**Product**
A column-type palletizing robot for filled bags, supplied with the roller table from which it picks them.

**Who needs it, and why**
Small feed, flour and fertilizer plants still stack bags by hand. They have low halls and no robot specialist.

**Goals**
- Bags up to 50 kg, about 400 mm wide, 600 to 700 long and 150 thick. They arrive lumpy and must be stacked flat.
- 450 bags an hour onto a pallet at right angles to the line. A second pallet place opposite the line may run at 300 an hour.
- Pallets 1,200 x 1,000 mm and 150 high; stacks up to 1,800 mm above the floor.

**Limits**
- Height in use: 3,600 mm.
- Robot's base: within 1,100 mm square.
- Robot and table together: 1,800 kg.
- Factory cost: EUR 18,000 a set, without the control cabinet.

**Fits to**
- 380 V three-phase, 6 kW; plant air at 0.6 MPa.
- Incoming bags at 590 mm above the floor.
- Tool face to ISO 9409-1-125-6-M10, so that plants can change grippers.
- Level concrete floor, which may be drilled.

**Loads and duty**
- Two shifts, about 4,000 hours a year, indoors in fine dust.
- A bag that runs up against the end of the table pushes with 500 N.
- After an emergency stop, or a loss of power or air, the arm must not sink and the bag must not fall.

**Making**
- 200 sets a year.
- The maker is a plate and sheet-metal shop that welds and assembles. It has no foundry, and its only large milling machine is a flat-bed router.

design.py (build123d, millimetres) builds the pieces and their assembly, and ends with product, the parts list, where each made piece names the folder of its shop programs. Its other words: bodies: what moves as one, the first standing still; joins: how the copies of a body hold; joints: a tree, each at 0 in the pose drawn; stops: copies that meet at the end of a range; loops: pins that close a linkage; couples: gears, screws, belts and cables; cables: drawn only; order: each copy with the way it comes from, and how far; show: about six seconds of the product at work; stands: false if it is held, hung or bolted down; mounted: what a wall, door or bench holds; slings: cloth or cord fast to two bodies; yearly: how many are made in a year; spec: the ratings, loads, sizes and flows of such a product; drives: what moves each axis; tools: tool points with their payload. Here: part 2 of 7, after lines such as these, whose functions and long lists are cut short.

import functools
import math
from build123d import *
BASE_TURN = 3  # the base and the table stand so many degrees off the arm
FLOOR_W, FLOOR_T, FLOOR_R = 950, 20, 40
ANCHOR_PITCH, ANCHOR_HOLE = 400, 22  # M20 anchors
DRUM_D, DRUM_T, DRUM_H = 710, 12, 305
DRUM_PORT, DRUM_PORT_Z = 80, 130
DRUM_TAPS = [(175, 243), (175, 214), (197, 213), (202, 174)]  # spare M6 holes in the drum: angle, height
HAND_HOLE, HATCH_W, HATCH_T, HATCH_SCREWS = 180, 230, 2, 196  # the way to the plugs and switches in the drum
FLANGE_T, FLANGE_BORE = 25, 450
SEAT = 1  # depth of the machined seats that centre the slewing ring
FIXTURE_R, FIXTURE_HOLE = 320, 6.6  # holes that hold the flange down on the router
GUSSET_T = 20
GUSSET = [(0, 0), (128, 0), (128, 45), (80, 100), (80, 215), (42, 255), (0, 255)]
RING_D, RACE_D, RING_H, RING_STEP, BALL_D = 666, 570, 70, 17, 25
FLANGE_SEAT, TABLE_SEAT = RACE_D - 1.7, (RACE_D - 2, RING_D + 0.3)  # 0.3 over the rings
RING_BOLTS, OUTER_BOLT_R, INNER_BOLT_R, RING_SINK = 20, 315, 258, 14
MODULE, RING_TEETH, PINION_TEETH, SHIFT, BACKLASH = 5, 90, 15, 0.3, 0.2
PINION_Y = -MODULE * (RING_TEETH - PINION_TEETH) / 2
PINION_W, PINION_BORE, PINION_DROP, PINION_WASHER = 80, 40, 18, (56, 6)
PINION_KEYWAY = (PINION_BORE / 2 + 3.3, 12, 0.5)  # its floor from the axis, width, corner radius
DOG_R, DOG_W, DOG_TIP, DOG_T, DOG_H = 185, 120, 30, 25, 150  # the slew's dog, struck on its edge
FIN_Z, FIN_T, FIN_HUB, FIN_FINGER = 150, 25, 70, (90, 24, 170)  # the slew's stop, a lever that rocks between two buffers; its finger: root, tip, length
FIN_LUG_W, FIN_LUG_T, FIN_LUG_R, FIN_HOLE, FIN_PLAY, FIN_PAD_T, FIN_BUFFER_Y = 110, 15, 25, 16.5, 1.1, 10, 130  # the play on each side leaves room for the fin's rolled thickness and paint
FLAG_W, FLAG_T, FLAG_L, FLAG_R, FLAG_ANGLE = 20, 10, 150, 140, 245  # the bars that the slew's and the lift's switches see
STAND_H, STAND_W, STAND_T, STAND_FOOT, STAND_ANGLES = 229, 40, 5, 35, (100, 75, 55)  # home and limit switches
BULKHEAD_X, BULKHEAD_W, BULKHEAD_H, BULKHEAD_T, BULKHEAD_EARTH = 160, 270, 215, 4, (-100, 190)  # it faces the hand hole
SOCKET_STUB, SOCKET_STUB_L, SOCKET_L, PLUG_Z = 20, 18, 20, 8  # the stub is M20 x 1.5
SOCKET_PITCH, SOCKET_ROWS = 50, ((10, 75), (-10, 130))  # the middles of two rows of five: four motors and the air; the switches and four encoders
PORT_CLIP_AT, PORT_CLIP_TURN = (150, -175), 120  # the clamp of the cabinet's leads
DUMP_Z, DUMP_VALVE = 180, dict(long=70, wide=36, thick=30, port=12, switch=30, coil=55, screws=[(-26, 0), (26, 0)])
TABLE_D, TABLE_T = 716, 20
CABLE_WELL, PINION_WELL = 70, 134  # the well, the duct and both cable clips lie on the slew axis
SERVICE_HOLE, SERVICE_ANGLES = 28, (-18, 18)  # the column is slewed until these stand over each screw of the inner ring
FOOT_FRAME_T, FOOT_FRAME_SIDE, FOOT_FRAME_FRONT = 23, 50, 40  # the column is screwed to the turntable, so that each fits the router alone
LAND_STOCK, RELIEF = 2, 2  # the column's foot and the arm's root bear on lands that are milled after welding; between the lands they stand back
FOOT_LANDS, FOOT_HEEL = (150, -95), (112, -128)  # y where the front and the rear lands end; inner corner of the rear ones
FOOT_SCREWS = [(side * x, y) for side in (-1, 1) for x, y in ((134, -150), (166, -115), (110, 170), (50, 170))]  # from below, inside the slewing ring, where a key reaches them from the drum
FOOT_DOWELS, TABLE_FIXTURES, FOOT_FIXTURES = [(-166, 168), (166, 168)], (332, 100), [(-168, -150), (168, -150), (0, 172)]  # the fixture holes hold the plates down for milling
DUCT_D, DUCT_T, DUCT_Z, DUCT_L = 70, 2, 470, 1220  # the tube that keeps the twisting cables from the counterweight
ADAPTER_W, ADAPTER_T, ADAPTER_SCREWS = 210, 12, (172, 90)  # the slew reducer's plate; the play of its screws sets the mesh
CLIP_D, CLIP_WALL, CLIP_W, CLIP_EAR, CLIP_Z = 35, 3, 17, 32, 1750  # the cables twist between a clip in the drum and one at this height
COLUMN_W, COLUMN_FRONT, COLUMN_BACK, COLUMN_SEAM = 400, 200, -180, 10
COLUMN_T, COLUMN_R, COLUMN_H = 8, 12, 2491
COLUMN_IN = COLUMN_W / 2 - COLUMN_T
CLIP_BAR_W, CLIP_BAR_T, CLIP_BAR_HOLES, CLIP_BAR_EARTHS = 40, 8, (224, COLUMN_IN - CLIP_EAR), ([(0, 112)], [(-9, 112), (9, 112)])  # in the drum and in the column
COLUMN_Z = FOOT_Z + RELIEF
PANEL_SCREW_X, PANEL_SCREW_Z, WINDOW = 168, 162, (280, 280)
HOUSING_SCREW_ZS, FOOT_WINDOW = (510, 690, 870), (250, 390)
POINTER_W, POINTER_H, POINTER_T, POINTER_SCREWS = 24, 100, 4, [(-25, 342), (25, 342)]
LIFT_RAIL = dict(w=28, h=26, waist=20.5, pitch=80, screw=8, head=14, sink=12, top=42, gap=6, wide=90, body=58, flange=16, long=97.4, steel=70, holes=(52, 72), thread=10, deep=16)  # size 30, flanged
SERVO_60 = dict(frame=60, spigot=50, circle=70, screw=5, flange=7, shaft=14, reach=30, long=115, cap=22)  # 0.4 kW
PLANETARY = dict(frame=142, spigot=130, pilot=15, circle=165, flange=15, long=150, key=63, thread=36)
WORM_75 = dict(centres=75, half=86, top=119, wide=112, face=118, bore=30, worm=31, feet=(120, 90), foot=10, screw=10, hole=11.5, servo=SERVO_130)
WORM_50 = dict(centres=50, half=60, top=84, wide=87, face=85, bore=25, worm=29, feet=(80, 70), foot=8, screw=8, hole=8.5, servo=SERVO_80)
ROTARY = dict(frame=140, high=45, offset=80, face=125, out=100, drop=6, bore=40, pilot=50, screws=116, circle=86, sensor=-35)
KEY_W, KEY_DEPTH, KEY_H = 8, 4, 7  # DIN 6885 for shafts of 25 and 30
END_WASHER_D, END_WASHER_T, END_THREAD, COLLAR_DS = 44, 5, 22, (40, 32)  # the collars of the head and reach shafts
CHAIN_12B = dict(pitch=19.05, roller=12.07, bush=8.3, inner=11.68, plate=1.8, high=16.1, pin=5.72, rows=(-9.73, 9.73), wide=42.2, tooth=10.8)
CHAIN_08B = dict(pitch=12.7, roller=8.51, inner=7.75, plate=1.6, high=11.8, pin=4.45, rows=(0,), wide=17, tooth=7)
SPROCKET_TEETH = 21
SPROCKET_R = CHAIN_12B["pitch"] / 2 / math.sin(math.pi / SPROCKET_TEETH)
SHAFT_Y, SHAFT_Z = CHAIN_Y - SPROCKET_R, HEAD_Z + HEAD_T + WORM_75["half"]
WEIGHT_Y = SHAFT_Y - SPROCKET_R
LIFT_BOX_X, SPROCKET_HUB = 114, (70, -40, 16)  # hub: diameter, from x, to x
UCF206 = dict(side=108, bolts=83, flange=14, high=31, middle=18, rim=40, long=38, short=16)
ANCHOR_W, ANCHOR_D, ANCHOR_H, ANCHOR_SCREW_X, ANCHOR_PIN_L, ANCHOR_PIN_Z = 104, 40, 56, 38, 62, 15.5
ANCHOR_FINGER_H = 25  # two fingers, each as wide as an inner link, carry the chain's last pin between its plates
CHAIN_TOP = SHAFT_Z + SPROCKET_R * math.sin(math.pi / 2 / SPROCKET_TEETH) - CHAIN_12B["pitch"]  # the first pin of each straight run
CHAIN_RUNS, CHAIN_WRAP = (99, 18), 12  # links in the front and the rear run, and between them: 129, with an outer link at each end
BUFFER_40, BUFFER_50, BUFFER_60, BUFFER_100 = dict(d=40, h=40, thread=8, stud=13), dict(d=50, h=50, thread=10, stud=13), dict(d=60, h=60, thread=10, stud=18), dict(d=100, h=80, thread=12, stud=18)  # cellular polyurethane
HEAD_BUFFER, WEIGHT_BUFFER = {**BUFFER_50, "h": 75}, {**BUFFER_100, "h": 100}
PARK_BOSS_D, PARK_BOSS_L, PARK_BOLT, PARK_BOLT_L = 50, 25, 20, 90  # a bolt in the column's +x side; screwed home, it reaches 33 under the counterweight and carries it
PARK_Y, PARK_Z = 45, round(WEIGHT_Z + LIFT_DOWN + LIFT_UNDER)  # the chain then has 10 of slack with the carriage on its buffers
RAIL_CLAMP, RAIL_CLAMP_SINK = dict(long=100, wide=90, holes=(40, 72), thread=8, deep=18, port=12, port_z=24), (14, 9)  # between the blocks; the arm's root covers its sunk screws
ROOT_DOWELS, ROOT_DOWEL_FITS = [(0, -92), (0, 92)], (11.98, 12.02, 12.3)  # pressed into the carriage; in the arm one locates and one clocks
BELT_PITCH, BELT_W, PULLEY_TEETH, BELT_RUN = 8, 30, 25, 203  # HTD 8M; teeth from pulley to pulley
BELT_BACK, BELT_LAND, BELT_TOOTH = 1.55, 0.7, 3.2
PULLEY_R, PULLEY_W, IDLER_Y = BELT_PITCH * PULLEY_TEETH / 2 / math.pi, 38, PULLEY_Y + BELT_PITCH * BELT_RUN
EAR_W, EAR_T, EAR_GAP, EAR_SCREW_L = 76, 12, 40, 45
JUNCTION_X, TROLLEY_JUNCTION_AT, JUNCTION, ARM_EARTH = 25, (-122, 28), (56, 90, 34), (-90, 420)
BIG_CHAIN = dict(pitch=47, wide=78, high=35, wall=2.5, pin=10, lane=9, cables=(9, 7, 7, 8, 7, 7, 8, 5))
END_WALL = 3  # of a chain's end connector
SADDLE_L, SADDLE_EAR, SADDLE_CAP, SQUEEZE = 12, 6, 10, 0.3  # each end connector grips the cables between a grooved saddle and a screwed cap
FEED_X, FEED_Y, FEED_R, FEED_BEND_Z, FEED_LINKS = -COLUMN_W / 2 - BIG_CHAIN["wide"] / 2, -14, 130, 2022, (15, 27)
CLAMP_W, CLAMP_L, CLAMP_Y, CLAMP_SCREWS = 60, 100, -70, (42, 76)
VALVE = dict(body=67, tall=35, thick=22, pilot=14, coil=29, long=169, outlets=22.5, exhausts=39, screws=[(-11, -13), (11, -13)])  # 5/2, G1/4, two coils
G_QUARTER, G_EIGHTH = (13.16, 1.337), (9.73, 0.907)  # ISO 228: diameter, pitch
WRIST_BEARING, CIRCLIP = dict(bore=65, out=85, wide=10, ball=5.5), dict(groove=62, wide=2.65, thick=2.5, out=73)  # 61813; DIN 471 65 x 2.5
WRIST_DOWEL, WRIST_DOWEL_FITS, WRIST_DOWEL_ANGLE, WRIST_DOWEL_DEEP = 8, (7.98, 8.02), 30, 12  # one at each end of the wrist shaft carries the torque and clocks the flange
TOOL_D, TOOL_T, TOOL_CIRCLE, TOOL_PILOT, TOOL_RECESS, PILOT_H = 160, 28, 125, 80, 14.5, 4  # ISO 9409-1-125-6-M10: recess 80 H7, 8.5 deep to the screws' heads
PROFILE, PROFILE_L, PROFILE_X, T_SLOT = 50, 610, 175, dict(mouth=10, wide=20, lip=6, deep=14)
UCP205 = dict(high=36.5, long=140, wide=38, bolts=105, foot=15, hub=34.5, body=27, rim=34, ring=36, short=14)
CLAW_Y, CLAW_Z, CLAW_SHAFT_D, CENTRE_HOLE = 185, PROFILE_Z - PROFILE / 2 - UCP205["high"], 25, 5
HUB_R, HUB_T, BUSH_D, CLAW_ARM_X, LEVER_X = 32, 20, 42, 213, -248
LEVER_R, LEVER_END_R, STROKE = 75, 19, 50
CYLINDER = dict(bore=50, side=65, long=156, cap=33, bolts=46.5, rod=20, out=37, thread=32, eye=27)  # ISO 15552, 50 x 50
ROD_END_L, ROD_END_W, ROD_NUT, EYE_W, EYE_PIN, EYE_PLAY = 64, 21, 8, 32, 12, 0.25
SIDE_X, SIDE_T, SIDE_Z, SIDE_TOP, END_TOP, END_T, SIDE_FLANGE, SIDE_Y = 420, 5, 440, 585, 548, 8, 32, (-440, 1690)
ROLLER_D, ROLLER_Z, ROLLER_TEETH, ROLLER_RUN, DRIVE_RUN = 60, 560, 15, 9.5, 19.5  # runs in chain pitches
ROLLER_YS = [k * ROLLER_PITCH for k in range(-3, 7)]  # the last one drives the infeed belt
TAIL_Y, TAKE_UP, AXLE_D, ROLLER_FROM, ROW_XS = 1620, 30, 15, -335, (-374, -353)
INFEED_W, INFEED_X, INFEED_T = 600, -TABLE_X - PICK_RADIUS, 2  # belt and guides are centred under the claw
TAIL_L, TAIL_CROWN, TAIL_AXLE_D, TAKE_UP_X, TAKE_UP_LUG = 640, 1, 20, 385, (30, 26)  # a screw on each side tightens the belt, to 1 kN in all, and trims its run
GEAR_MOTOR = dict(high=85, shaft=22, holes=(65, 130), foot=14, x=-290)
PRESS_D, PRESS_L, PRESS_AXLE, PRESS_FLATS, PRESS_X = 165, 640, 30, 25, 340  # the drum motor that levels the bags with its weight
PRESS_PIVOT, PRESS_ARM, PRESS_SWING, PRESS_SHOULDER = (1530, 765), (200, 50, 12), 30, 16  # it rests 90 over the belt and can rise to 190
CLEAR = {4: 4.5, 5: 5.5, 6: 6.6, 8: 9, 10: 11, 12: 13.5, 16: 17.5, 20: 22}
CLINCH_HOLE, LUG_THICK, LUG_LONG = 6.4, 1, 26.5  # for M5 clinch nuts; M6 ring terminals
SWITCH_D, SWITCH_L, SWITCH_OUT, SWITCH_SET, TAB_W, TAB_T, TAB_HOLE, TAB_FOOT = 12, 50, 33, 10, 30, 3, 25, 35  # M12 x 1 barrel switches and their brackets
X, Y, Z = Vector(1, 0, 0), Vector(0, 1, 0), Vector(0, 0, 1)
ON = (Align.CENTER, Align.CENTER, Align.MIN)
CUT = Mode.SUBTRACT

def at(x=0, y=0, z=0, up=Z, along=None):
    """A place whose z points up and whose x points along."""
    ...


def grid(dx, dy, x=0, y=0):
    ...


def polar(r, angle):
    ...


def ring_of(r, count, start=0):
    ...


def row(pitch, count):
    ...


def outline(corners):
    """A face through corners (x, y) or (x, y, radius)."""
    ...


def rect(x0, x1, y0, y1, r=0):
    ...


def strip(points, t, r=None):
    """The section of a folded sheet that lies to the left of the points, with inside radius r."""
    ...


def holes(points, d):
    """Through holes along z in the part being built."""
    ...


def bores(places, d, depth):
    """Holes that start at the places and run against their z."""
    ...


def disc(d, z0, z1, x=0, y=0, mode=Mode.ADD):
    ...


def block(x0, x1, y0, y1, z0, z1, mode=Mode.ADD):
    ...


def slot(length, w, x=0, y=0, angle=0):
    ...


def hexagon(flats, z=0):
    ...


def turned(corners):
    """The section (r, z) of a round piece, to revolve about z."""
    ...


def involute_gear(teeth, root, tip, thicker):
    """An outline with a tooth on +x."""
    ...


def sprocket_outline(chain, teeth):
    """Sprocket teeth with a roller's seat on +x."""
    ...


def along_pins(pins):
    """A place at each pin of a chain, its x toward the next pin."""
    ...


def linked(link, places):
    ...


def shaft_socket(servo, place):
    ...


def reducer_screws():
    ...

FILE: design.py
def make_rotary_input():
    with BuildPart() as pinion:
        disc(27, 12.1, ROTARY["face"] - 6.1, y=-ROTARY["offset"])
        shaft_socket(SERVO_60, at(0, -ROTARY["offset"], ROTARY["face"]))
    return pinion.part


def wrist_dowel(circle):
    return polar(circle / 2, WRIST_DOWEL_ANGLE)


def make_rotary_output():
    r = ROTARY
    with BuildPart() as table:
        disc(r["out"], -r["drop"], r["high"])
        disc(132, 15, 30)  # the gear, on its crossed-roller bearing
        Hole(r["bore"] / 2)
        disc(r["pilot"], -r["drop"], PILOT_H + 1 - r["drop"], mode=CUT)
        bores([at(x, y, -r["drop"], -Z) for x, y in ring_of(r["circle"] / 2, 6)], 6, 14)
        bores([at(*wrist_dowel(r["circle"]), -r["drop"], -Z)], WRIST_DOWEL_FITS[1], WRIST_DOWEL_DEEP)
    return table.part


# ================================================================ bought bearings and guides
def ball_track(r, z, d):
    with BuildSketch(Plane.XZ, mode=Mode.PRIVATE) as track:
        with Locations((r, z)):
            Circle(d / 2)
    return track.sketch


def inner_ring_screws():
    return ring_of(INNER_BOLT_R, RING_BOLTS, 180 / RING_BOLTS)


def make_inner_ring():
    """The slewing ring's toothed inner ring, with its balls drawn as one band."""
    pitch = MODULE * RING_TEETH / 2
    with BuildPart() as ring:
        disc(RACE_D - 2, 0, RING_H)
        revolve(ball_track(RACE_D / 2, (RING_H + RING_STEP) / 2, BALL_D), Axis.Z)
        revolve(turned([(RACE_D / 2 - 2, RING_STEP - 5), (RACE_D / 2 + 9, RING_STEP - 2), (RACE_D / 2 + 9, RING_STEP - 0.2), (RACE_D / 2 - 2, RING_STEP - 2)]), Axis.Z)  # lip seal
        gaps = involute_gear(RING_TEETH, pitch - MODULE * (1 - SHIFT), pitch + MODULE * (1.25 + SHIFT), BACKLASH)
        extrude(Rot(0, 0, -90 - BASE_TURN) * gaps, RING_H, mode=CUT)
        with Locations(*[(x, y, RING_H) for x, y in inner_ring_screws()]):
            CounterBoreHole(CLEAR[16] / 2, 13, RING_SINK)
    return ring.part


def make_outer_ring():
    with BuildPart() as ring:
        revolve(turned([(RACE_D / 2 + 1, 0), (RING_D / 2 - 1, 0), (RING_D / 2, 1), (RING_D / 2, RING_H - 0.5), (RING_D / 2 - 0.5, RING_H), (RACE_D / 2 + 1, RING_H)]), Axis.Z)
        revolve(ball_track(RACE_D / 2, (RING_H - RING_STEP) / 2, BALL_D + 0.1), Axis.Z, mode=CUT)
        bores([at(x, y, RING_H) for x, y in ring_of(OUTER_BOLT_R, RING_BOLTS)], 16, 32)
        nipple = Rot(0, 0, 117) * at(RING_D / 2, 0, RING_H / 2, X)
        bores([nipple], 18, 8)
        with Locations(nipple * Pos(0, 0, -8)):
            Cylinder(3.3, 8, align=ON)  # the grease nipple, sunk
    return ring.part


def rail_section(rail, play=0):
    w, n, h = rail["w"] / 2 + play, rail["waist"] / 2 + play, rail["h"]
    half = [(w, -play), (w, 0.45 * h), (n, 0.58 * h), (n, 0.68 * h), (w, 0.8 * h), (w, 0.95 * h + play), (w - 0.05 * h, h + play)]
    return Plane.YZ * outline(half + [(-y, z) for y, z in half[::-1]])


def make_rail(rail, length, count):
    with BuildPart() as bar:
        extrude(rail_section(rail), length / 2, both=True)
        with Locations(*[(x, 0, rail["h"]) for x in row(rail["pitch"], count)]):
            CounterBoreHole(CLEAR[rail["screw"]] / 2, rail["head"] / 2, rail["sink"], rail["h"])
    return bar.part


def make_rail_block(rail):
    top, body = rail["top"], rail["body"] / 2
    with BuildPart() as runner:
        block(-rail["steel"] / 2, rail["steel"] / 2, -body, body, rail["gap"], top)
        block(-rail["steel"] / 2, rail["steel"] / 2, -rail["wide"] / 2, rail["wide"] / 2, top - rail["flange"], top)
        block(-rail["long"] / 2, rail["long"] / 2, 1 - body, body - 1, rail["gap"], top - 2)  # end caps and wipers
        extrude(rail_section(rail, 0.1), rail["long"], both=True, mode=CUT)
        bores([at(x, y, top) for x, y in grid(*rail["holes"])], rail["thread"], rail["deep"])
    return runner.part


def make_rail_clamp():
    """A clamp for the lift rail, drawn released; its air port is on +y."""
    c, top = RAIL_CLAMP, LIFT_RAIL["top"]
    with BuildPart() as clamp:
        block(-c["long"] / 2, c["long"] / 2, -c["wide"] / 2, c["wide"] / 2, LIFT_RAIL["gap"], top)
        extrude(rail_section(LIFT_RAIL, 0.1), c["long"], both=True, mode=CUT)
        bores([at(x, y, top) for x, y in grid(*c["holes"])], c["thread"], c["deep"])
        with Locations(at(0, c["wide"] / 2, c["port_z"], Y)):
            Cylinder(5, c["port"], align=ON)
    return clamp.part


def make_insert(unit, bore):
    """A housed bearing's inner ring with its balls, about z; the grub screw is at the long end."""
    length = unit.get("ring", unit["long"])
    with BuildPart() as ring:
        disc(unit["rim"], -unit["short"], length - unit["short"])
        revolve(ball_track(unit["rim"] / 2 + 2, 0, 8), Axis.Z)
        Hole(bore / 2)
        bores([at(unit["rim"] / 2, 0, length - unit["short"] - 4, X)], 6, 7)
    return ring.part


def make_wrist_bearing(outer):
    """One ring of the 61813; the inner one carries the balls, drawn as one band."""
    b = WRIST_BEARING
    middle = (b["bore"] + b["out"]) / 2
    with BuildPart() as ring:
        disc(b["out"] if outer else middle - 4, 0, b["wide"])
        Hole((middle + 4 if outer else b["bore"]) / 2)
        revolve(ball_track(middle / 2, b["wide"] / 2, b["ball"] + 0.04 * outer), Axis.Z, mode=CUT if outer else Mode.ADD)
    return ring.part


def make_circlip():
    with BuildPart() as clip:
        disc(CIRCLIP["out"], 0, CIRCLIP["thick"])
        Hole(CIRCLIP["groove"] / 2)
        block(-2, 2, 0, CIRCLIP["out"], 0, CIRCLIP["thick"], CUT)
        holes([(x, (CIRCLIP["out"] + CIRCLIP["groove"]) / 4 - 0.4) for x in (-5, 5)], 3)
    return clip.part


def make_flange_unit():
    u = UCF206
    with BuildPart() as housing:
        extrude(rect(-u["side"] / 2, u["side"] / 2, -u["side"] / 2, u["side"] / 2, 12), u["flange"])
        revolve(turned([(0, u["flange"]), (40, u["flange"]), (37, u["high"]), (0, u["high"])]), Axis.Z)
        Hole(u["rim"] / 2 + 0.05)
        revolve(ball_track(u["rim"] / 2 + 2, u["middle"], 8.1), Axis.Z, mode=CUT)
        holes(grid(u["bolts"], u["bolts"]), 12)
    return housing.part


def make_pillow_block():
    """The shaft runs along z, and the foot lies toward +y."""
    u = UCP205
    with BuildPart() as housing:
        extrude(at(0, u["high"], 0, -Y) * rect(-u["long"] / 2, u["long"] / 2, -u["wide"] / 2, u["wide"] / 2, 11), u["foot"])
        disc(2 * u["hub"], -u["body"] / 2, u["body"] / 2)
        extrude(outline([(-u["hub"], 0), (u["hub"], 0), (u["hub"] + 4, u["high"] - 7), (-u["hub"] - 4, u["high"] - 7)]), u["body"] / 2, both=True)
        Hole(u["rim"] / 2 + 0.05)
        revolve(ball_track(u["rim"] / 2 + 2, 0, 8.1), Axis.Z, mode=CUT)
        bores([at(x, u["high"], 0, Y) for x in row(u["bolts"], 2)], 13, u["foot"])
    return housing.part


# ================================================================ bought chains, belts and wheels
@functools.cache
def roller_link(duplex, outer):
    """One link from the origin along +x. The lift chain's rollers turn on their bushes; the table's are drawn in one with them."""
    c = CHAIN_12B if duplex else CHAIN_08B
    p, near = c["pitch"], c["inner"] / 2 + (c["plate"] + 0.1 if outer else 0)
    with BuildPart() as link:
        for z in c["rows"]:
            for side in (-1, 1):
                extrude(Pos(0, 0, z + side * near) * slot(p + c["high"], c["high"], p / 2), side * c["plate"])
        for x in (0, p):
            if outer:
                disc(c["pin"], -c["wide"] / 2, c["wide"] / 2, x)
            else:
                for z in c["rows"]:
                    disc(c["bush" if duplex else "roller"], z - near, z + near, x)
                holes([(x, 0)], c["pin"] + 0.02)
                for z in c["rows"] if duplex else ():
                    revolve(Plane.XZ * rect(x + c["bush"] / 2 + 0.05, x + c["roller"] / 2, z + 0.1 - near, z + near - 0.1), Axis((x, 0, 0), Z))
    return link.part


def anchor_link():
    """The lift chain's last link, whose long pins go through the anchor."""
    with BuildPart() as link:
        add(roller_link(True, True))
        for x in (0, CHAIN_12B["pitch"]):
            disc(CHAIN_12B["pin"], -ANCHOR_PIN_L / 2, ANCHOR_PIN_L / 2, x)
    return link.part


def lift_chain_pins():
    """Pins from the carriage's anchor over the sprocket to the counterweight's, about the sprocket: +x is the front, +y up."""
    wrap = [Vector(*polar(SPROCKET_R, 90 + angle)) for angle in row(360 / SPROCKET_TEETH, CHAIN_WRAP - 1)]
    front, rear = [[Vector(x, CHAIN_TOP - SHAFT_Z - k * CHAIN_12B["pitch"]) for k in range(links + 1)] for x, links in zip((SPROCKET_R, -SPROCKET_R), CHAIN_RUNS)]
    return front[::-1] + wrap + rear


def make_lift_chain(stretch):
    """The lift chain's front run, its stretch over the sprocket, or its rear run: 0, 1 or 2."""
    places = along_pins(lift_chain_pins())
    cuts = [0, CHAIN_RUNS[0] - 2, len(places) - CHAIN_RUNS[1] + 2, len(places)]
    link = lambda k: anchor_link() if k in (0, len(places) - 1) else roller_link(True, k % 2 == 0)
    return Part(Compound([s for k in range(*cuts[stretch:stretch + 2]) for s in linked(link(k), [places[k]])]).wrapped)


def make_chain_anchor():
    """The block that the chain's last two pins go through; its screws then shut them in."""
    c = CHAIN_12B
    finger = c["inner"] / 2 + c["plate"]
    with BuildPart() as anchor:
        extrude(rect(-ANCHOR_W / 2, ANCHOR_W / 2, -ANCHOR_D / 2, ANCHOR_D / 2, 4), ANCHOR_H)
        extrude(rect(-c["wide"] / 2, c["wide"] / 2, -c["high"] / 2 - 1, c["high"] / 2 + 1), ANCHOR_H, mode=CUT)
        for x in c["rows"]:
            block(x - finger, x + finger, -ANCHOR_D / 2, ANCHOR_D / 2, 0, ANCHOR_FINGER_H)
        holes([(x, 0) for x in row(2 * ANCHOR_SCREW_X, 2)], CLEAR[12])
        bores([at(ANCHOR_W / 2, 0, ANCHOR_PIN_Z + k * c["pitch"], X) for k in (0, 1)], c["pin"] + 0.05, ANCHOR_W)
    return anchor.part


def make_lift_sprocket():
    c, (hub, z0, z1) = CHAIN_12B, SPROCKET_HUB
    with BuildPart() as sprocket:
        for z in c["rows"]:
            extrude(Pos(0, 0, z) * Rot(0, 0, 90) * sprocket_outline(c, SPROCKET_TEETH), c["tooth"] / 2, both=True)
        disc(hub, z0, z1)
        disc(100, c["rows"][0], c["rows"][1])
        Hole(WORM_75["bore"] / 2)
        block(-KEY_W / 2, KEY_W / 2, 0, WORM_75["bore"] / 2 + 3.3, z0, 2 * z1, CUT)
        bores([at(0, hub / 2, z0 + 12, Y)], 8, hub / 2)
    return sprocket.part


def belt_tooth(play):
    """Across and inward from the pitch line, the corners of a belt tooth."""
    return [(-2.7 - play, BELT_LAND), (-1.5 - play, BELT_LAND + BELT_TOOTH + play), (1.5 + play, BELT_LAND + BELT_TOOTH + play), (2.7 + play, BELT_LAND)]


def make_belt():
    """Round the drive pulley at the origin and the idler on +x; its two ends meet in the trolley's clamp."""
    run, wrap, corners = BELT_RUN * BELT_PITCH, PULLEY_TEETH * BELT_PITCH / 2, []
    for k in range(2 * BELT_RUN + PULLEY_TEETH):
        for s, depth in belt_tooth(0):
            half, s = divmod((k * BELT_PITCH + s) % (2 * (run + wrap)), run + wrap)
            x, y = (s - run / 2, PULLEY_R - depth) if s <= run else tuple(Vector(*polar(PULLEY_R - depth, 90 - 180 * (s - run) / wrap)) + X * run / 2)[:2]
            corners.append((run / 2 - x, -y) if half else (run / 2 + x, y))
    with BuildPart() as belt:
        extrude(slot(run + 2 * (PULLEY_R + BELT_BACK), 2 * (PULLEY_R + BELT_BACK), run / 2), BELT_W / 2, both=True)
        extrude(outline(corners), BELT_W, both=True, mode=CUT)
    return belt.part


def make_pulley(idler):
    corners = [polar(PULLEY_R - depth - 0.1, 90 + 360 * (k + s / BELT_PITCH) / PULLEY_TEETH) for k in range(PULLEY_TEETH) for s, depth in belt_tooth(0.2)]
    with BuildPart() as pulley:
        extrude(outline(corners), PULLEY_W / 2, both=True)
        disc(70, -PULLEY_W / 2, -BELT_W / 2 - 1.5)
        disc(70, BELT_W / 2 + 1.5, PULLEY_W / 2)
        if idler:
            Hole(10.05)
            for z in (-11, 11):
                revolve(ball_track(12, z, 6.1), Axis.Z, mode=CUT)
        else:
            Hole(WORM_50["bore"] / 2)
            block(-WORM_50["bore"] / 2 - 3.3, 0, -KEY_W / 2, KEY_W / 2, -PULLEY_W, PULLEY_W, CUT)
    return pulley.part


def make_idler_sleeve():
    with BuildPart() as sleeve:
        disc(20, -EAR_GAP / 2, EAR_GAP / 2)
        for z in (-11, 11):
            revolve(ball_track(12, z, 6), Axis.Z)
        Hole(6.1)
    return sleeve.part


def make_clamp_plate():
    """The plate over the belt's ends; its twelve teeth lock into the belt's, and stay undrawn."""
    with BuildPart() as plate:
        extrude(rect(-CLAMP_W / 2, CLAMP_W / 2, -CLAMP_L / 2, CLAMP_L / 2, 2), 8)
        holes(grid(*CLAMP_SCREWS), CLEAR[6])
    return plate.part


def u_pins(chain, r, first, second):
    """A cable chain's pivots: links down one leg at x = -r, round the origin below y = 0, and up the other."""
    p, step = chain["pitch"], 2 * math.degrees(math.asin(chain["pitch"] / 2 / r))
    count = int(180 / step)
    bend = [Vector(*polar(r, 270 + (k - count / 2) * step)) for k in range(count + 1)]
    y = bend[0].Y + math.sqrt(p ** 2 - (r + bend[0].X) ** 2)
    return [Vector(-r, y + k * p) for k in range(first)][::-1] + bend + [Vector(r, y + k * p) for k in range(second)]


def make_cable_chain(chain, pins, screwed=()):
    """Moulded links, each two cheeks and two crossbars. A screw holds each of those in screwed by one cheek, and goes in through the other."""
    p, w, h, t = chain["pitch"], chain["wide"] / 2, chain["high"] / 2, chain["wall"]
    with BuildPart() as link:
        for z in (-w, w - t):
            block(0.17 * p, p, -h, h, z, z + t)
            disc(2 * h, z, z + t, p)
        disc(2 * h + 0.1, -w, w, mode=CUT)
        for y in (-h, h - t):
            block(0.22 * p, 0.88 * p, y, y + t, t - w, w - t)
        bores([at(p, 0, w), at(p, 0, -w, -Z)], chain["pin"], t / 2)  # the pivots
    with BuildPart() as held:
        add(link.part)
        bores([at(p / 2 + 6, 0, w)], CLEAR[6], t)
        bores([at(p / 2 + 6, 0, -w, -Z)], 12, t)
    places = along_pins(pins)
    return Part(Compound([s for k, place in enumerate(places) for s in linked(held.part if k in screwed else link.part, [place])]).wrapped)


def end_screws(chain):
    return grid(chain["wide"] - 18, 0.4 * chain["pitch"]) if chain is BIG_CHAIN else [(x, 0) for x in row(chain["wide"] - 18, 2)]


def lanes_of(chain):
    return row(chain["lane"], len(chain["cables"]))


def saddle_of(chain):
    """The middle of an end connector's saddle, on the cables' axis."""
    return at(0, 0.65 * chain["pitch"] - SADDLE_L / 2, 2 * END_WALL + chain["high"] / 2)


def cap_screws(chain):
    return [(x, 0) for x in row(chain["wide"] + 4, 2)]


def cable_grooves(chain, saddle):
    for x, d in zip(lanes_of(chain), chain["cables"]):
        bores([saddle * at(x, SADDLE_L / 2, 0, Y)], d - SQUEEZE, SADDLE_L)


def make_chain_end(chain):
    """The connector whose cheeks snap over a cable chain's last link. It is screwed on at z = 0; the cables leave along +y, over its saddle."""
    w, half, saddle = chain["wide"] / 2, 0.65 * chain["pitch"], saddle_of(chain)
    with BuildPart() as end:
        block(-w - END_WALL, w + END_WALL, -half, half, 0, 2 * END_WALL)
        for side in (-1, 1):
            block(side * w, side * (w + END_WALL), -half, half - SADDLE_L - 1, 0, 2 * END_WALL + chain["high"])
        block(-w - SADDLE_EAR, w + SADDLE_EAR, half - SADDLE_L, half, 2 * END_WALL, saddle.position.Z)
        cable_grooves(chain, saddle)
        bores([saddle * Pos(x, y) for x, y in cap_screws(chain)], 4, SADDLE_CAP + 2)
        with Locations(*[(x, y, 2 * END_WALL) for x, y in end_screws(chain)]):
            CounterBoreHole(CLEAR[5] / 2, 5, END_WALL, 2 * END_WALL)
    return end.part


def make_chain_clamp(chain):
    """The cap that squeezes the cables into an end connector's saddle."""
    with BuildPart() as cap:
        Box(chain["wide"] + 2 * SADDLE_EAR, SADDLE_L, SADDLE_CAP, align=ON)
        cable_grooves(chain, Location())
        holes(cap_screws(chain), CLEAR[4])
    return cap.part


def make_table_chain(run, phase):
    """A closed 08B loop round sprockets at the origin and run pitches along +x; the first pin lies phase pitches past the top."""
    p, pins = CHAIN_08B["pitch"], []
    r, half = p / 2 / math.sin(math.pi / ROLLER_TEETH), run + ROLLER_TEETH / 2
    for k in range(round(2 * half) + 1):
        back, s = divmod((k + phase) % (2 * half), half)
        q = Vector((s - run / 2) * p, r) if s <= run else Vector(*polar(r, 90 - (s - run) * 360 / ROLLER_TEETH)) + Vector(run / 2 * p, 0)
        pins.append(Vector(run / 2 * p, 0) + (-q if back else q))
    return Part(Compound([s for k, place in enumerate(along_pins(pins)) for s in linked(roller_link(False, k % 2 == 0), [place])]).wrapped)


ROLLER_ENDS, TAIL_ENDS = (ROLLER_FROM, SIDE_X - SIDE_T - 4), (INFEED_X - TAIL_L / 2, INFEED_X + TAIL_L / 2)


def hollow_roller(ends, axle, wall):
    """Cuts the inside of a roller's tube and the seats of its bearings."""
    start, end = ends
    disc(ROLLER_D - 2 * wall, start + 20, end - 20, mode=CUT)
    Hole(axle / 2 + 0.05)
    for z in (start + 10, end - 10):
        disc(axle + 12.1, z - 5.1, z + 5.1, mode=CUT)


def make_roller():
    """A conveyor roller's tube along z, with its two sprockets."""
    with BuildPart() as roller:
        disc(ROLLER_D, *ROLLER_ENDS)
        disc(38, ROW_XS[0] - 12, ROLLER_FROM)
        for z in ROW_XS:
            extrude(Pos(0, 0, z) * Rot(0, 0, 90) * sprocket_outline(CHAIN_08B, ROLLER_TEETH), CHAIN_08B["tooth"] / 2, both=True)
        hollow_roller(ROLLER_ENDS, AXLE_D, 2)
    return roller.part


def make_tail_roller():
    """Crowned, so that the belt runs true."""
    (start, end), r = TAIL_ENDS, ROLLER_D / 2
    with BuildPart() as roller:
        revolve(turned([(0, start), (r - TAIL_CROWN, start), (r, start + TAIL_L / 4), (r, end - TAIL_L / 4), (r - TAIL_CROWN, end), (0, end)]), Axis.Z)
        hollow_roller(TAIL_ENDS, TAIL_AXLE_D, 3)
    return roller.part


def take_up_threads():
    return [at(TAIL_AXLE_D / 2, 0, z, X) for z in row(2 * TAKE_UP_X, 2)]


def make_axle(d=AXLE_D, ends=ROLLER_ENDS, across=()):
    half = SIDE_X - SIDE_T
    with BuildPart() as axle:
        disc(d, -half, half)
        for z in (ends[0] + 10, ends[1] - 10):
            disc(d + 12, z - 5, z + 5)  # the bearings
        bores([at(z=half), at(z=-half, up=-Z), *across], 8, 20)
    return axle.part


def make_press_roller():
    """A drum motor's shell, along z."""
    half = PRESS_L / 2
    with BuildPart() as shell:
        disc(PRESS_D, -half, half)
        disc(PRESS_D - 8, 30 - half, half - 30, mode=CUT)
        Hole(PRESS_AXLE / 2 + 0.05)
        for z in (15 - half, half - 15):
            disc(62.1, z - 8.1, z + 8.1, mode=CUT)
    return shell.part


def make_press_axle():
    """The drum motor's fixed axle with its motor, gearing and bearings, and two flats at each end."""
    half = PRESS_X + PRESS_ARM[2]
    with BuildPart() as axle:
        disc(PRESS_AXLE, -half, half)
        disc(130, -40, 240)
        for side in (-1, 1):
            disc(62, side * (PRESS_L / 2 - 15) - 8, side * (PRESS_L / 2 - 15) + 8)
            for y in row(PRESS_FLATS, 2):
                block(-PRESS_AXLE, PRESS_AXLE, y, 2 * y, side * PRESS_X, side * half, CUT)
    return axle.part


def make_infeed_belt():
    run = TAIL_Y - ROLLER_YS[-1]
    with BuildPart() as belt:
        extrude(slot(run + ROLLER_D + 2 * INFEED_T, ROLLER_D + 2 * INFEED_T, run / 2), INFEED_W / 2, both=True)
        extrude(slot(run + ROLLER_D, ROLLER_D, run / 2), INFEED_W, both=True, mode=CUT)
    return belt.part


def make_gear_motor():
    """A foot-mounted helical gear motor; its shaft points down z, and its feet lie toward -y."""
    g = GEAR_MOTOR
    with BuildPart() as motor:
        block(-80, 80, -g["high"], g["foot"] - g["high"], -46, 46)
        block(-48, 48, -g["high"], 0, -40, 40)
        disc(110, -46, 50)
        disc(150, 50, 290)
        chamfer(motor.edges().sort_by(Axis.Z)[-1], 14)
        block(-40, 40, 70, 115, 90, 170)  # terminal box
        disc(g["shaft"] + 0.1, -46, 0, mode=CUT)
        disc(70.2, -20, 0, mode=CUT)
        bores([at(b, g["foot"] - g["high"], a, Y) for a, b in grid(*g["holes"])], CLEAR[8], g["foot"])
    return motor.part


def make_gear_motor_shaft():
    """With the sprocket that it is supplied with."""
    z = ROW_XS[0] - GEAR_MOTOR["x"]
    with BuildPart() as shaft:
        disc(GEAR_MOTOR["shaft"], z - 8, -19)
        disc(70, -19.9, -0.1)
        disc(40, z, z + 22)
        extrude(Pos(0, 0, z) * Rot(0, 0, 270) * sprocket_outline(CHAIN_08B, ROLLER_TEETH), CHAIN_08B["tooth"] / 2, both=True)
    return shaft.part


def make_levelling_foot():
    with BuildPart() as foot:
        revolve(turned([(0, 0), (40, 0), (40, 6), (14, 18), (8, 18), (8, 120), (0, 120)]), Axis.Z)
        extrude(hexagon(17, 18), 10)
        holes([(0, 28)], CLEAR[10])  # for a floor anchor
    return foot.part


# ================================================================ bought air and electrical parts
def cylinder_ports():
    return [(-CYLINDER["cap"] / 2), CYLINDER["cap"] / 2 - CYLINDER["long"]]


def reed_switches():
    return [-CYLINDER["cap"] - 26, CYLINDER["cap"] + 4 - CYLINDER["long"]]


def make_cylinder_barrel():
    """The front face lies on z = 0, the rod points up z, and the ports face +y."""
    c, half = CYLINDER, CYLINDER["side"] / 2 - 1.5
    with BuildPart() as barrel:
        extrude(Pos(0, 0, -c["cap"]) * rect(-half, half, -half, half, 12), 2 * c["cap"] - c["long"])
        Hole(c["bore"] / 2)
        for z in reed_switches():
            block(half, half + 4, -3, 3, z, z + 22)
    return barrel.part


def make_cylinder_cap(front):
    c, half = CYLINDER, CYLINDER["side"] / 2
    z = -c["cap"] if front else -c["long"]
    with BuildPart() as cap:
        extrude(Pos(0, 0, z) * rect(-half, half, -half, half, 6), c["cap"])
        bores([at(x, y, 0 if front else z, Z if front else -Z) for x, y in grid(c["bolts"], c["bolts"])], 8, 16)
        if front:
            disc(40, 0, 26)
            Hole(c["rod"] / 2 + 0.05)
        bores([at(0, half, z + c["cap"] / 2, Y)], G_QUARTER[0], 10)
    return cap.part


def make_cylinder_rod():
    """Drawn fully out."""
    c = CYLINDER
    with BuildPart() as rod:
        disc(c["bore"] - 0.1, c["cap"] - c["long"] + STROKE + 0.1, -c["cap"] - 0.1)
        disc(c["rod"], -c["cap"] - 1, c["out"] + STROKE)
        disc(16, c["out"] + STROKE, c["out"] + STROKE + c["thread"])
    return rod.part


def make_cylinder_eye():  # ISO 15552 MP4
    c, half = CYLINDER, CYLINDER["side"] / 2
    with BuildPart() as eye:
        extrude(rect(-half, half, -half, half, 6), -11)
        extrude(Plane.XZ * outline([(-13, -11), (13, -11), (13, -c["eye"] - 13, 12.9), (-13, -c["eye"] - 13, 12.9)]), EYE_W / 2, both=True)
        bores([at(0, EYE_W / 2, -c["eye"], Y)], EYE_PIN + 0.04, EYE_W)
        holes(grid(c["bolts"], c["bolts"]), CLEAR[8])
    return eye.part


def make_flow_control(check):
    """Its small mouth takes the pilot hose. The one on a cylinder's rear port has a check valve, and a button that bleeds it."""
    with BuildPart() as fitting:
        disc(G_QUARTER[0], -8, 0)
        extrude(hexagon(17), 5)
        disc(16, 5, 20)
        disc(8, 20, 28)
        with Locations(at(0, 0, 12.5, X)):
            Cylinder(7, 22, align=ON)
        with Locations(at(0, 0, 12.5, Y if check else -Y)):
            Cylinder(4.5, 15, align=ON)
        if check:
            with Locations(at(0, 0, 12.5, -X)):
                Cylinder(3, 13, align=ON)
    return fitting.part


def make_rod_end():  # ISO 12240-4, M16 x 1.5
    with BuildPart() as body:
        with Locations(at(up=Y)):
            Cylinder(19, 15)
        disc(22, -ROD_END_L, -16.6)
        extrude(hexagon(22, -ROD_END_L), 8)
        disc(16, -ROD_END_L, 28 - ROD_END_L, mode=CUT)
        Sphere(14.33, mode=CUT)
    return body.part


def make_rod_end_ball():
    with BuildPart() as ball:
        Sphere(14.29)
        Box(30, ROD_END_W, 30, mode=Mode.INTERSECT)
        bores([at(0, ROD_END_W, 0, Y)], 16.02, 2 * ROD_END_W)
    return ball.part


def make_shoulder_screw(shoulder):  # ISO 7379, 12, M10
    with BuildPart() as screw:
        disc(10, -16, 0)
        disc(EYE_PIN - 0.02, 0, shoulder)
        disc(18, shoulder, shoulder + 9)
        extrude(hexagon(6, shoulder + 9), -5, mode=CUT)
    return screw.part


def make_locking_bush():
    """A keyless bush, drawn expanded: its screws draw two cones together."""
    with BuildPart() as bush:
        disc(BUSH_D + 0.04, -HUB_T / 2, HUB_T / 2)
        Hole(CLAW_SHAFT_D / 2 - 0.02)
        for x, y in ring_of((BUSH_D + CLAW_SHAFT_D) / 4, 8):
            disc(6, HUB_T / 2, HUB_T / 2 + 4, x, y)
    return bush.part


def make_slot_nut():
    """z = 0 is the profile's face."""
    s = T_SLOT
    with BuildPart() as nut:
        block(-11, 11, 0.2 - s["wide"] / 2, s["wide"] / 2 - 0.2, -s["lip"], -s["lip"] - 6)
        block(-11, 11, 0.1 - s["mouth"] / 2, s["mouth"] / 2 - 0.1, -s["lip"], -1.5)
        Hole(5)
    return nut.part


def make_profile_cap():
    with BuildPart() as cap:
        extrude(rect(-PROFILE / 2, PROFILE / 2, -PROFILE / 2, PROFILE / 2, 3), 4)
        disc(10.26, -10, 0)
    return cap.part

def valve_ports():
    """The two outlets, the supply, and the two exhausts."""
    y, z = VALVE["tall"] / 2, VALVE["thick"] / 2
    return [at(x, y, z, Y) for x in row(VALVE["outlets"], 2)], at(0, -y, z, -Y, Z), [at(x, -y, z, -Y) for x in row(VALVE["exhausts"], 2)]


def valve_glands():
    return [at(side * VALVE["long"] / 2, VALVE["tall"] / 2 + 14, VALVE["thick"] / 2, X * side) for side in (-1, 1)]


def make_valve():
    """A 5/2 valve with a coil at each end; it lies on z = 0, its spool along x."""
    v, (outlets, supply, exhausts) = VALVE, valve_ports()
    half, coil = v["tall"] / 2, v["body"] / 2 + v["pilot"]
    with BuildPart() as valve:
        block(-coil, coil, -half, half, 0, v["thick"])
        for side in (-1, 1):
            block(side * coil, side * (coil + v["coil"]), half - 1 - v["coil"], half + 25, 1, v["thick"] - 1)  # a coil and its plug
        with Locations(*valve_glands()):
            Cylinder(8, 10, align=(Align.CENTER, Align.CENTER, Align.MAX))
        bores([*outlets, supply], G_QUARTER[0], 10)
        bores(exhausts, G_EIGHTH[0], 10)
        holes(v["screws"], 4.3)
    return valve.part


def make_branch():
    """A push-in fitting with two mouths, one for each cylinder."""
    with BuildPart() as fitting:
        disc(G_QUARTER[0], -7, 0)
        extrude(hexagon(16), 5.5)
        disc(12, 5.5, 12)
        for y in (-6, 6):
            disc(13, 10, 36, y=y)
            disc(6, 20, 36, y=y, mode=CUT)
    return fitting.part


def make_elbow():
    with BuildPart() as fitting:
        disc(G_QUARTER[0], -7, 0)
        extrude(hexagon(16), 5.5)
        disc(15, 5.5, 23)
        with Locations(at(0, 0, 15.5, X)):
            Cylinder(7, 23.5, align=ON)
        bores([at(23.5, 0, 15.5, X)], 8, 18.5)
    return fitting.part


def make_silencer():
    with BuildPart() as silencer:
        disc(G_EIGHTH[0], -6, 0)
        extrude(hexagon(13), 4)
        revolve(turned([(0, 4), (5.5, 4), (4, 20), (0, 20)]), Axis.Z)
    return silencer.part


def dump_ports():
    """The dump valve's inlet and outlet, and the plugs of its coil and its pressure switch."""
    v = DUMP_VALVE
    return [at(-v["long"] / 2 - v["port"], 0, v["thick"] / 2, -X), at(z=v["thick"] + v["port"]), at(0, v["coil"] - 13, v["thick"] + 8), at(v["long"] / 2 + v["switch"], 0, v["thick"] / 2, X)]


def make_dump_valve():
    """A 3/2 valve that vents the robot's hose whenever its coil is off; it lies on z = 0."""
    v = DUMP_VALVE
    with BuildPart() as valve:
        block(-v["long"] / 2, v["long"] / 2, -v["wide"] / 2, v["wide"] / 2, 0, v["thick"])
        block(-11, 11, 0, v["coil"], 1, v["thick"] - 1)
        for place, d, length in zip(dump_ports(), (15, 15, 14, 20), (v["port"], v["port"], 10, v["switch"])):
            with Locations(place):
                Cylinder(d / 2, length, align=(Align.CENTER, Align.CENTER, Align.MAX))
        with Locations(at(0, -v["wide"] / 2, v["thick"] / 2, -Y)):
            Cylinder(6, 12, align=ON)  # the silencer
        holes(v["screws"], 4.3)
    return valve.part


def make_cable_clip(d=CLIP_D, wall=CLIP_WALL, w=CLIP_W, ear=CLIP_EAR, screw=6):
    """A rubber-lined P-clip; its screw is at the origin, and the cables run along y."""
    r = d / 2 + wall
    with BuildPart() as clip:
        extrude(rect(-ear, screw + 2, 1 - w / 2, w / 2 - 1, 3), 2)
        with Locations(at(-ear, 0, r, Y)):
            Cylinder(r, w)
            Cylinder(d / 2, w, mode=CUT)
        holes([(0, 0)], CLEAR[screw])
    return clip.part


def make_earth_lug():
    """A crimped ring terminal; its wire leaves along -y."""
    with BuildPart() as lug:
        disc(12, 0, LUG_THICK)
        block(-2.4, 2.4, -15, 0, 0, LUG_THICK)
        with Locations(at(0, -LUG_LONG, 3.6, Y)):
            Cylinder(3.35, 13.5, align=ON)
        Hole(3.2)
    return lug.part


def make_junction_box():
    w, l, h = JUNCTION
    with BuildPart() as box:
        extrude(rect(-w / 2, w / 2, -l / 2, l / 2, 5), h - 8)
        for x, y in grid(26, 40):
            disc(14, h - 8, h, x, y)  # M12 sockets, two signals each
        with Locations(at(0, -l / 2, 13, -Y)):
            Cylinder(7, 10, align=ON)  # the gland of its cable
        holes([(0, y) for y in row(l - 14, 2)], CLEAR[5])
    return box.part


def make_socket(size):
    """A round panel socket; the panel's face is z = 0."""
    with BuildPart() as socket:
        extrude(hexagon(size["nut"]), 4)
        disc(size["d"], 4, SOCKET_L)
        disc(SOCKET_STUB, -SOCKET_STUB_L, 0)
        disc(size["d"] - 5, PLUG_Z, SOCKET_L, mode=CUT)
    return socket.part


def make_plug(size):
    """Its coupling nut, its shell and the gland that grips its lead."""
    gland = size["long"] - 14
    with BuildPart() as plug:
        disc(size["nut"], 0, 22)
        disc(size["nut"] - 3, 22, gland)
        extrude(hexagon(size["d"] - 3, gland), 10)
        disc(size["d"] - 6, gland, size["long"])
        disc(size["d"], 0, SOCKET_L - PLUG_Z, mode=CUT)
    return plug.part


def make_air_inlet():
    with BuildPart() as fitting:
        extrude(hexagon(19), 8)
        disc(14, 8, 24)
        disc(12, -16, 0)
        Hole(3)
    return fitting.part


# ================================================================ base
def slew_buffers():
    return [(-DOG_R, y) for y in row(2 * FIN_BUFFER_Y, 2)]


def make_floor_plate():
    with BuildPart() as plate:
        extrude(rect(-FLOOR_W / 2, FLOOR_W / 2, -FLOOR_W / 2, FLOOR_W / 2, FLOOR_R), FLOOR_T)
        holes([(x, y) for x in row(ANCHOR_PITCH, 3) for y in row(ANCHOR_PITCH, 3) if x or y], ANCHOR_HOLE)
        holes(slew_buffers(), BUFFER_100["thread"])
        holes([PORT_CLIP_AT], 6)
    return plate.part


DRUM_PORTS, HATCH_R = [HAND_HOLE, DRUM_PORT, DRUM_PORT, DRUM_PORT], DRUM_D / 2 + HATCH_T / 2  # the ports begin 45 degrees from the seam


def hatch_screws(r):
    """Places at a radius, about a hatch whose middle lies on +x at z = 0."""
    return [Rot(0, 0, math.degrees(s / HATCH_R)) * at(r, 0, z, X) for s, z in grid(HATCH_SCREWS, HATCH_SCREWS)]


def rolled_port(d):
    """A round hole on +x that is cut flat and then rolled: its wall points at the axis."""
    middle = (DRUM_D - DRUM_T) / 2
    mouths = [Edge.make_spline([Vector(x, x * math.tan(s / middle), z) for s, z in ring_of(d / 2, 24)], periodic=True) for x in (middle - 30, middle + DRUM_T)]
    return Solid.make_loft([Wire([mouth]) for mouth in mouths])


def make_drum():
    r, ports = DRUM_D / 2, [Rot(0, 0, 45 + 90 * k) * Pos(0, 0, DRUM_PORT_Z) * rolled_port(d) for k, d in enumerate(DRUM_PORTS)]
    with BuildPart() as drum:
        with BuildSketch():
            Circle(r)
            Circle(r - DRUM_T, mode=CUT)
        extrude(amount=DRUM_H)
        add(ports, mode=CUT)
        bores([Rot(0, 0, 45) * Pos(0, 0, DRUM_PORT_Z) * place for place in hatch_screws(r)], 6, DRUM_T + 1)
        bores([Rot(0, 0, 45 + angle) * at(r, 0, z, X) for angle, z in DRUM_TAPS], 6, DRUM_T + 1)
    return drum.part


def make_port_grommet():
    """It follows the drum's wall round the last port."""
    r, drum = DRUM_D / 2, make_drum()
    with BuildPart() as grommet:
        with Locations(Rot(0, 0, -45) * at(r - DRUM_T, 0, DRUM_PORT_Z, X)):
            Cylinder(DRUM_PORT / 2 + 4, 4 * DRUM_T)
            Cylinder(DRUM_PORT / 2 - 4, 4 * DRUM_T, mode=CUT)
        Cylinder(r + 3, DRUM_H, align=ON, mode=Mode.INTERSECT)
        Cylinder(r - DRUM_T - 3, DRUM_H, align=ON, mode=CUT)
        add(drum, mode=CUT)
    return grommet.part


def make_hatch():
    """It begins on +x and runs anticlockwise."""
    r, span = DRUM_D / 2, math.degrees(HATCH_W / HATCH_R)
    with BuildPart() as hatch:
        revolve(Plane.XZ * rect(r, r + HATCH_T, -HATCH_W / 2, HATCH_W / 2), Axis.Z, span)
        bores([Rot(0, 0, span / 2) * place for place in hatch_screws(r + HATCH_T)], CLEAR[6], HATCH_T + 1)
    return hatch.part


def make_drum_flange():
    with BuildPart() as flange:
        disc(DRUM_D, 0, FLANGE_T)
        Hole(FLANGE_BORE / 2)
        disc(FLANGE_SEAT, FLANGE_T - SEAT, FLANGE_T, mode=CUT)
        holes(inner_ring_screws(), 16)
        holes(ring_of(FIXTURE_R, 4, 45), FIXTURE_HOLE)
    return flange.part


def make_gusset():
    with BuildPart() as gusset:
        extrude(outline(GUSSET), GUSSET_T)
    return gusset.part


def make_stop_fin():
    """The dog strikes its finger from either side, 3.5 degrees past the range; it tilts about the origin, meets a buffer, and can press it in for 25 degrees."""
    (root, tip, length), h, arm = FIN_FINGER, FIN_HUB / 2, FIN_BUFFER_Y + BUFFER_100["d"] / 2
    half = [(arm, -h), (arm, 30 - h, 10), (root / 2, h, 20), (tip / 2, length, 6)]
    with BuildPart() as fin:
        extrude(outline(half + [(-c[0], *c[1:]) for c in half[::-1]]), FIN_T)
        Hole(FIN_HOLE / 2)
    return fin.part


def make_fin_pad():
    with BuildPart() as pad:
        disc(BUFFER_100["d"], 0, FIN_PAD_T)
    return pad.part


def make_fin_lug():
    w, foot = FIN_LUG_W / 2, FLOOR_T - FIN_Z
    with BuildPart() as lug:
        extrude(outline([(-w, foot), (w, foot), (FIN_LUG_R, FIN_LUG_R, 20), (-FIN_LUG_R, FIN_LUG_R, 20)]), FIN_LUG_T)
        Hole(FIN_HOLE / 2)
    return lug.part


def make_switch_flag():
    with BuildPart() as flag:
        Box(FLAG_W, FLAG_T, FLAG_L, align=ON)
    return flag.part


def make_clip_bar(k):
    """The one in the drum for k = 0, the one in the column for 1."""
    w, hole = CLIP_BAR_W / 2, CLIP_BAR_HOLES[k]
    with BuildPart() as bar:
        extrude(outline([(-w, 0), (w, 0), (w, hole + 12, 6), (-w, hole + 12, 6)]), CLIP_BAR_T)
        holes([(0, hole), *CLIP_BAR_EARTHS[k]], 6)
    return bar.part


def switch_holder(leg, w, t):
    with BuildPart() as holder:
        extrude(Plane.XZ * strip([*leg, (TAB_HOLE, 0), (-17, 0)], t), w / 2, both=True)
        Hole(SWITCH_D / 2)  # M12 x 1
    return holder.part


def make_switch_stand():
    return switch_holder([(TAB_HOLE - STAND_FOOT, -STAND_H), (TAB_HOLE, -STAND_H)], STAND_W, STAND_T)


def make_switch_bracket():
    return switch_holder([(TAB_HOLE, -TAB_FOOT)], TAB_W, TAB_T)


(*MOTOR_SOCKETS, AIR_INLET), (SIGNAL_SOCKET, *ENCODER_SOCKETS) = [[(middle + x, z) for x in row(SOCKET_PITCH, 5)] for middle, z in SOCKET_ROWS]
SOCKETS = [*MOTOR_SOCKETS, *ENCODER_SOCKETS, SIGNAL_SOCKET]  # motors and encoders in the order slew, lift, reach, wrist


def make_bulkhead():
    with BuildPart() as bulkhead:
        extrude(Plane.YZ * strip([(BULKHEAD_H, 0), (0, 0), (0, -35)], BULKHEAD_T), BULKHEAD_W / 2, both=True)
        holes(SOCKETS, SOCKET_STUB + 0.5)
        holes([AIR_INLET], 12.5)
        holes([BULKHEAD_EARTH], 6)
        holes([(x, DUMP_Z + z) for x, z in DUMP_VALVE["screws"]], 4)
    return bulkhead.part


def make_pinion():
    pitch = MODULE * PINION_TEETH / 2
    with BuildPart() as pinion:
        root = pitch - MODULE * (1.25 - SHIFT)
        teeth = involute_gear(PINION_TEETH, root, pitch + MODULE * (1 + SHIFT), -BACKLASH)
        extrude(teeth.fillet_2d(0.38 * MODULE, [v for v in teeth.vertices() if Vector(v).length < root + 0.01]), PINION_W, dir=Z)
        Hole(PINION_BORE / 2)
        chamfer(pinion.edges().filter_by(GeomType.CIRCLE).filter_by(lambda edge: edge.is_closed), 1)
        extrude(rect(0, PINION_KEYWAY[0], -PINION_KEYWAY[1] / 2, PINION_KEYWAY[1] / 2, PINION_KEYWAY[2]), PINION_W, mode=CUT)  # DIN 6885
    return pinion.part


def make_pinion_washer():
    with BuildPart() as washer:
        disc(PINION_WASHER[0], 0, PINION_WASHER[1])
        Hole(CLEAR[16] / 2)
    return washer.part


def make_adapter_plate():
    half = PLANETARY["frame"] / 2
    with BuildPart() as plate:
        extrude(rect(-ADAPTER_W / 2, ADAPTER_W / 2, -half, half, 10), ADAPTER_T)
        Hole(PLANETARY["spigot"] / 2)
        holes(reducer_screws(), 10)
        holes(grid(*ADAPTER_SCREWS), CLEAR[12])
    return plate.part


def make_end_washer():
    with BuildPart() as washer:
        disc(END_WASHER_D, 0, END_WASHER_T)
        Hole(CLEAR[10] / 2)
    return washer.part


# ================================================================ column
def service_holes():
    return [polar(INNER_BOLT_R, angle) for angle in SERVICE_ANGLES]


def adapter_screws():
    return grid(*ADAPTER_SCREWS, y=PINION_Y)


def make_turntable():
    with BuildPart() as table:
        disc(TABLE_D, 0, TABLE_T)
        revolve(Plane.XZ * rect(TABLE_SEAT[0] / 2, TABLE_SEAT[1] / 2, 0, SEAT), Axis.Z, mode=CUT)
        holes(ring_of(OUTER_BOLT_R, RING_BOLTS), CLEAR[16])
        Hole(CABLE_WELL / 2)
        holes([(0, PINION_Y)], PINION_WELL)
        holes(adapter_screws(), 12)
        holes([(0, WEIGHT_Y)], WEIGHT_BUFFER["thread"])
        holes(FOOT_SCREWS, CLEAR[16])
        holes(FOOT_DOWELS, ROOT_DOWEL_FITS[0])
        holes(grid(*TABLE_FIXTURES), FIXTURE_HOLE)
        holes(service_holes(), SERVICE_HOLE)
        holes(POINTER_SCREWS, 5)
    return table.part


def make_dog():
    with BuildPart() as dog:
        extrude(outline([(-DOG_W / 2, 0), (-DOG_TIP / 2, -DOG_H, 6), (DOG_TIP / 2, -DOG_H, 6), (DOG_W / 2, 0)]), DOG_T)
    return dog.part


def make_foot_frame():
    """It is open to the rear, where the slew drive stands; z = 0 is the face of its three lands."""
    w, front, back, (heel, instep) = COLUMN_IN, COLUMN_FRONT - COLUMN_T, COLUMN_BACK + COLUMN_T, FOOT_HEEL
    side = w - FOOT_FRAME_SIDE
    half = [(side, front - FOOT_FRAME_FRONT, 15), (side, instep + side - heel, 15), (heel, instep, 10), (heel, back), (w - 14, back), (w, back + 14), (w, front - 14), (w - 14, front)]
    with BuildPart() as frame:
        extrude(outline(half + [(-c[0], *c[1:]) for c in half[::-1]]), FOOT_FRAME_T)
        block(-w, w, *FOOT_LANDS, 0, RELIEF, CUT)
        holes(FOOT_SCREWS, 16)
        holes(FOOT_DOWELS[:1], ROOT_DOWEL_FITS[1])
        holes(FOOT_DOWELS[1:], ROOT_DOWEL_FITS[2])
        holes(FOOT_FIXTURES, FIXTURE_HOLE)
    return frame.part


def make_cable_duct():
    with BuildPart() as duct:
        disc(DUCT_D, 0, DUCT_L)
        Hole(DUCT_D / 2 - DUCT_T)
    return duct.part


def feed_pins():
    return u_pins(BIG_CHAIN, FEED_R, *FEED_LINKS)


def feed_screws():
    """y and z of the two screws that hold the feed chain's end links."""
    places = along_pins(feed_pins())
    spots = [(place * Pos(BIG_CHAIN["pitch"] / 2 + 6, 0)).position for place in (places[0], places[-1])]
    return [(FEED_Y - p.X, FEED_BEND_Z - p.Y) for p in spots]


def panel_screws(z=0):
    return [(x, z + dz) for x in row(PANEL_SCREW_X, 3) for dz in row(PANEL_SCREW_Z, 3) if x or dz]


def housing_screws():
    return [(x, z) for x in row(2 * PANEL_SCREW_X, 2) for z in HOUSING_SCREW_ZS] + [(0, HOUSING_SCREW_ZS[-1])]


def side_holes(spots, d, side=-1):
    bores([at(side * COLUMN_W / 2, y, z - COLUMN_Z, X * side) for y, z in spots], d, COLUMN_T)


def make_column_front():
    w = COLUMN_W / 2
    with BuildPart() as half:
        extrude(strip([(w, COLUMN_SEAM), (w, COLUMN_FRONT), (-w, COLUMN_FRONT), (-w, COLUMN_SEAM)], COLUMN_T, COLUMN_R), COLUMN_H)
        side_holes(feed_screws()[:1], 6)
        side_holes([(PARK_Y, PARK_Z)], CLEAR[PARK_BOLT], 1)
    return half.part


def make_parking_boss():
    with BuildPart() as boss:
        disc(PARK_BOSS_D, 0, PARK_BOSS_L)
        Hole(PARK_BOLT / 2)
    return boss.part
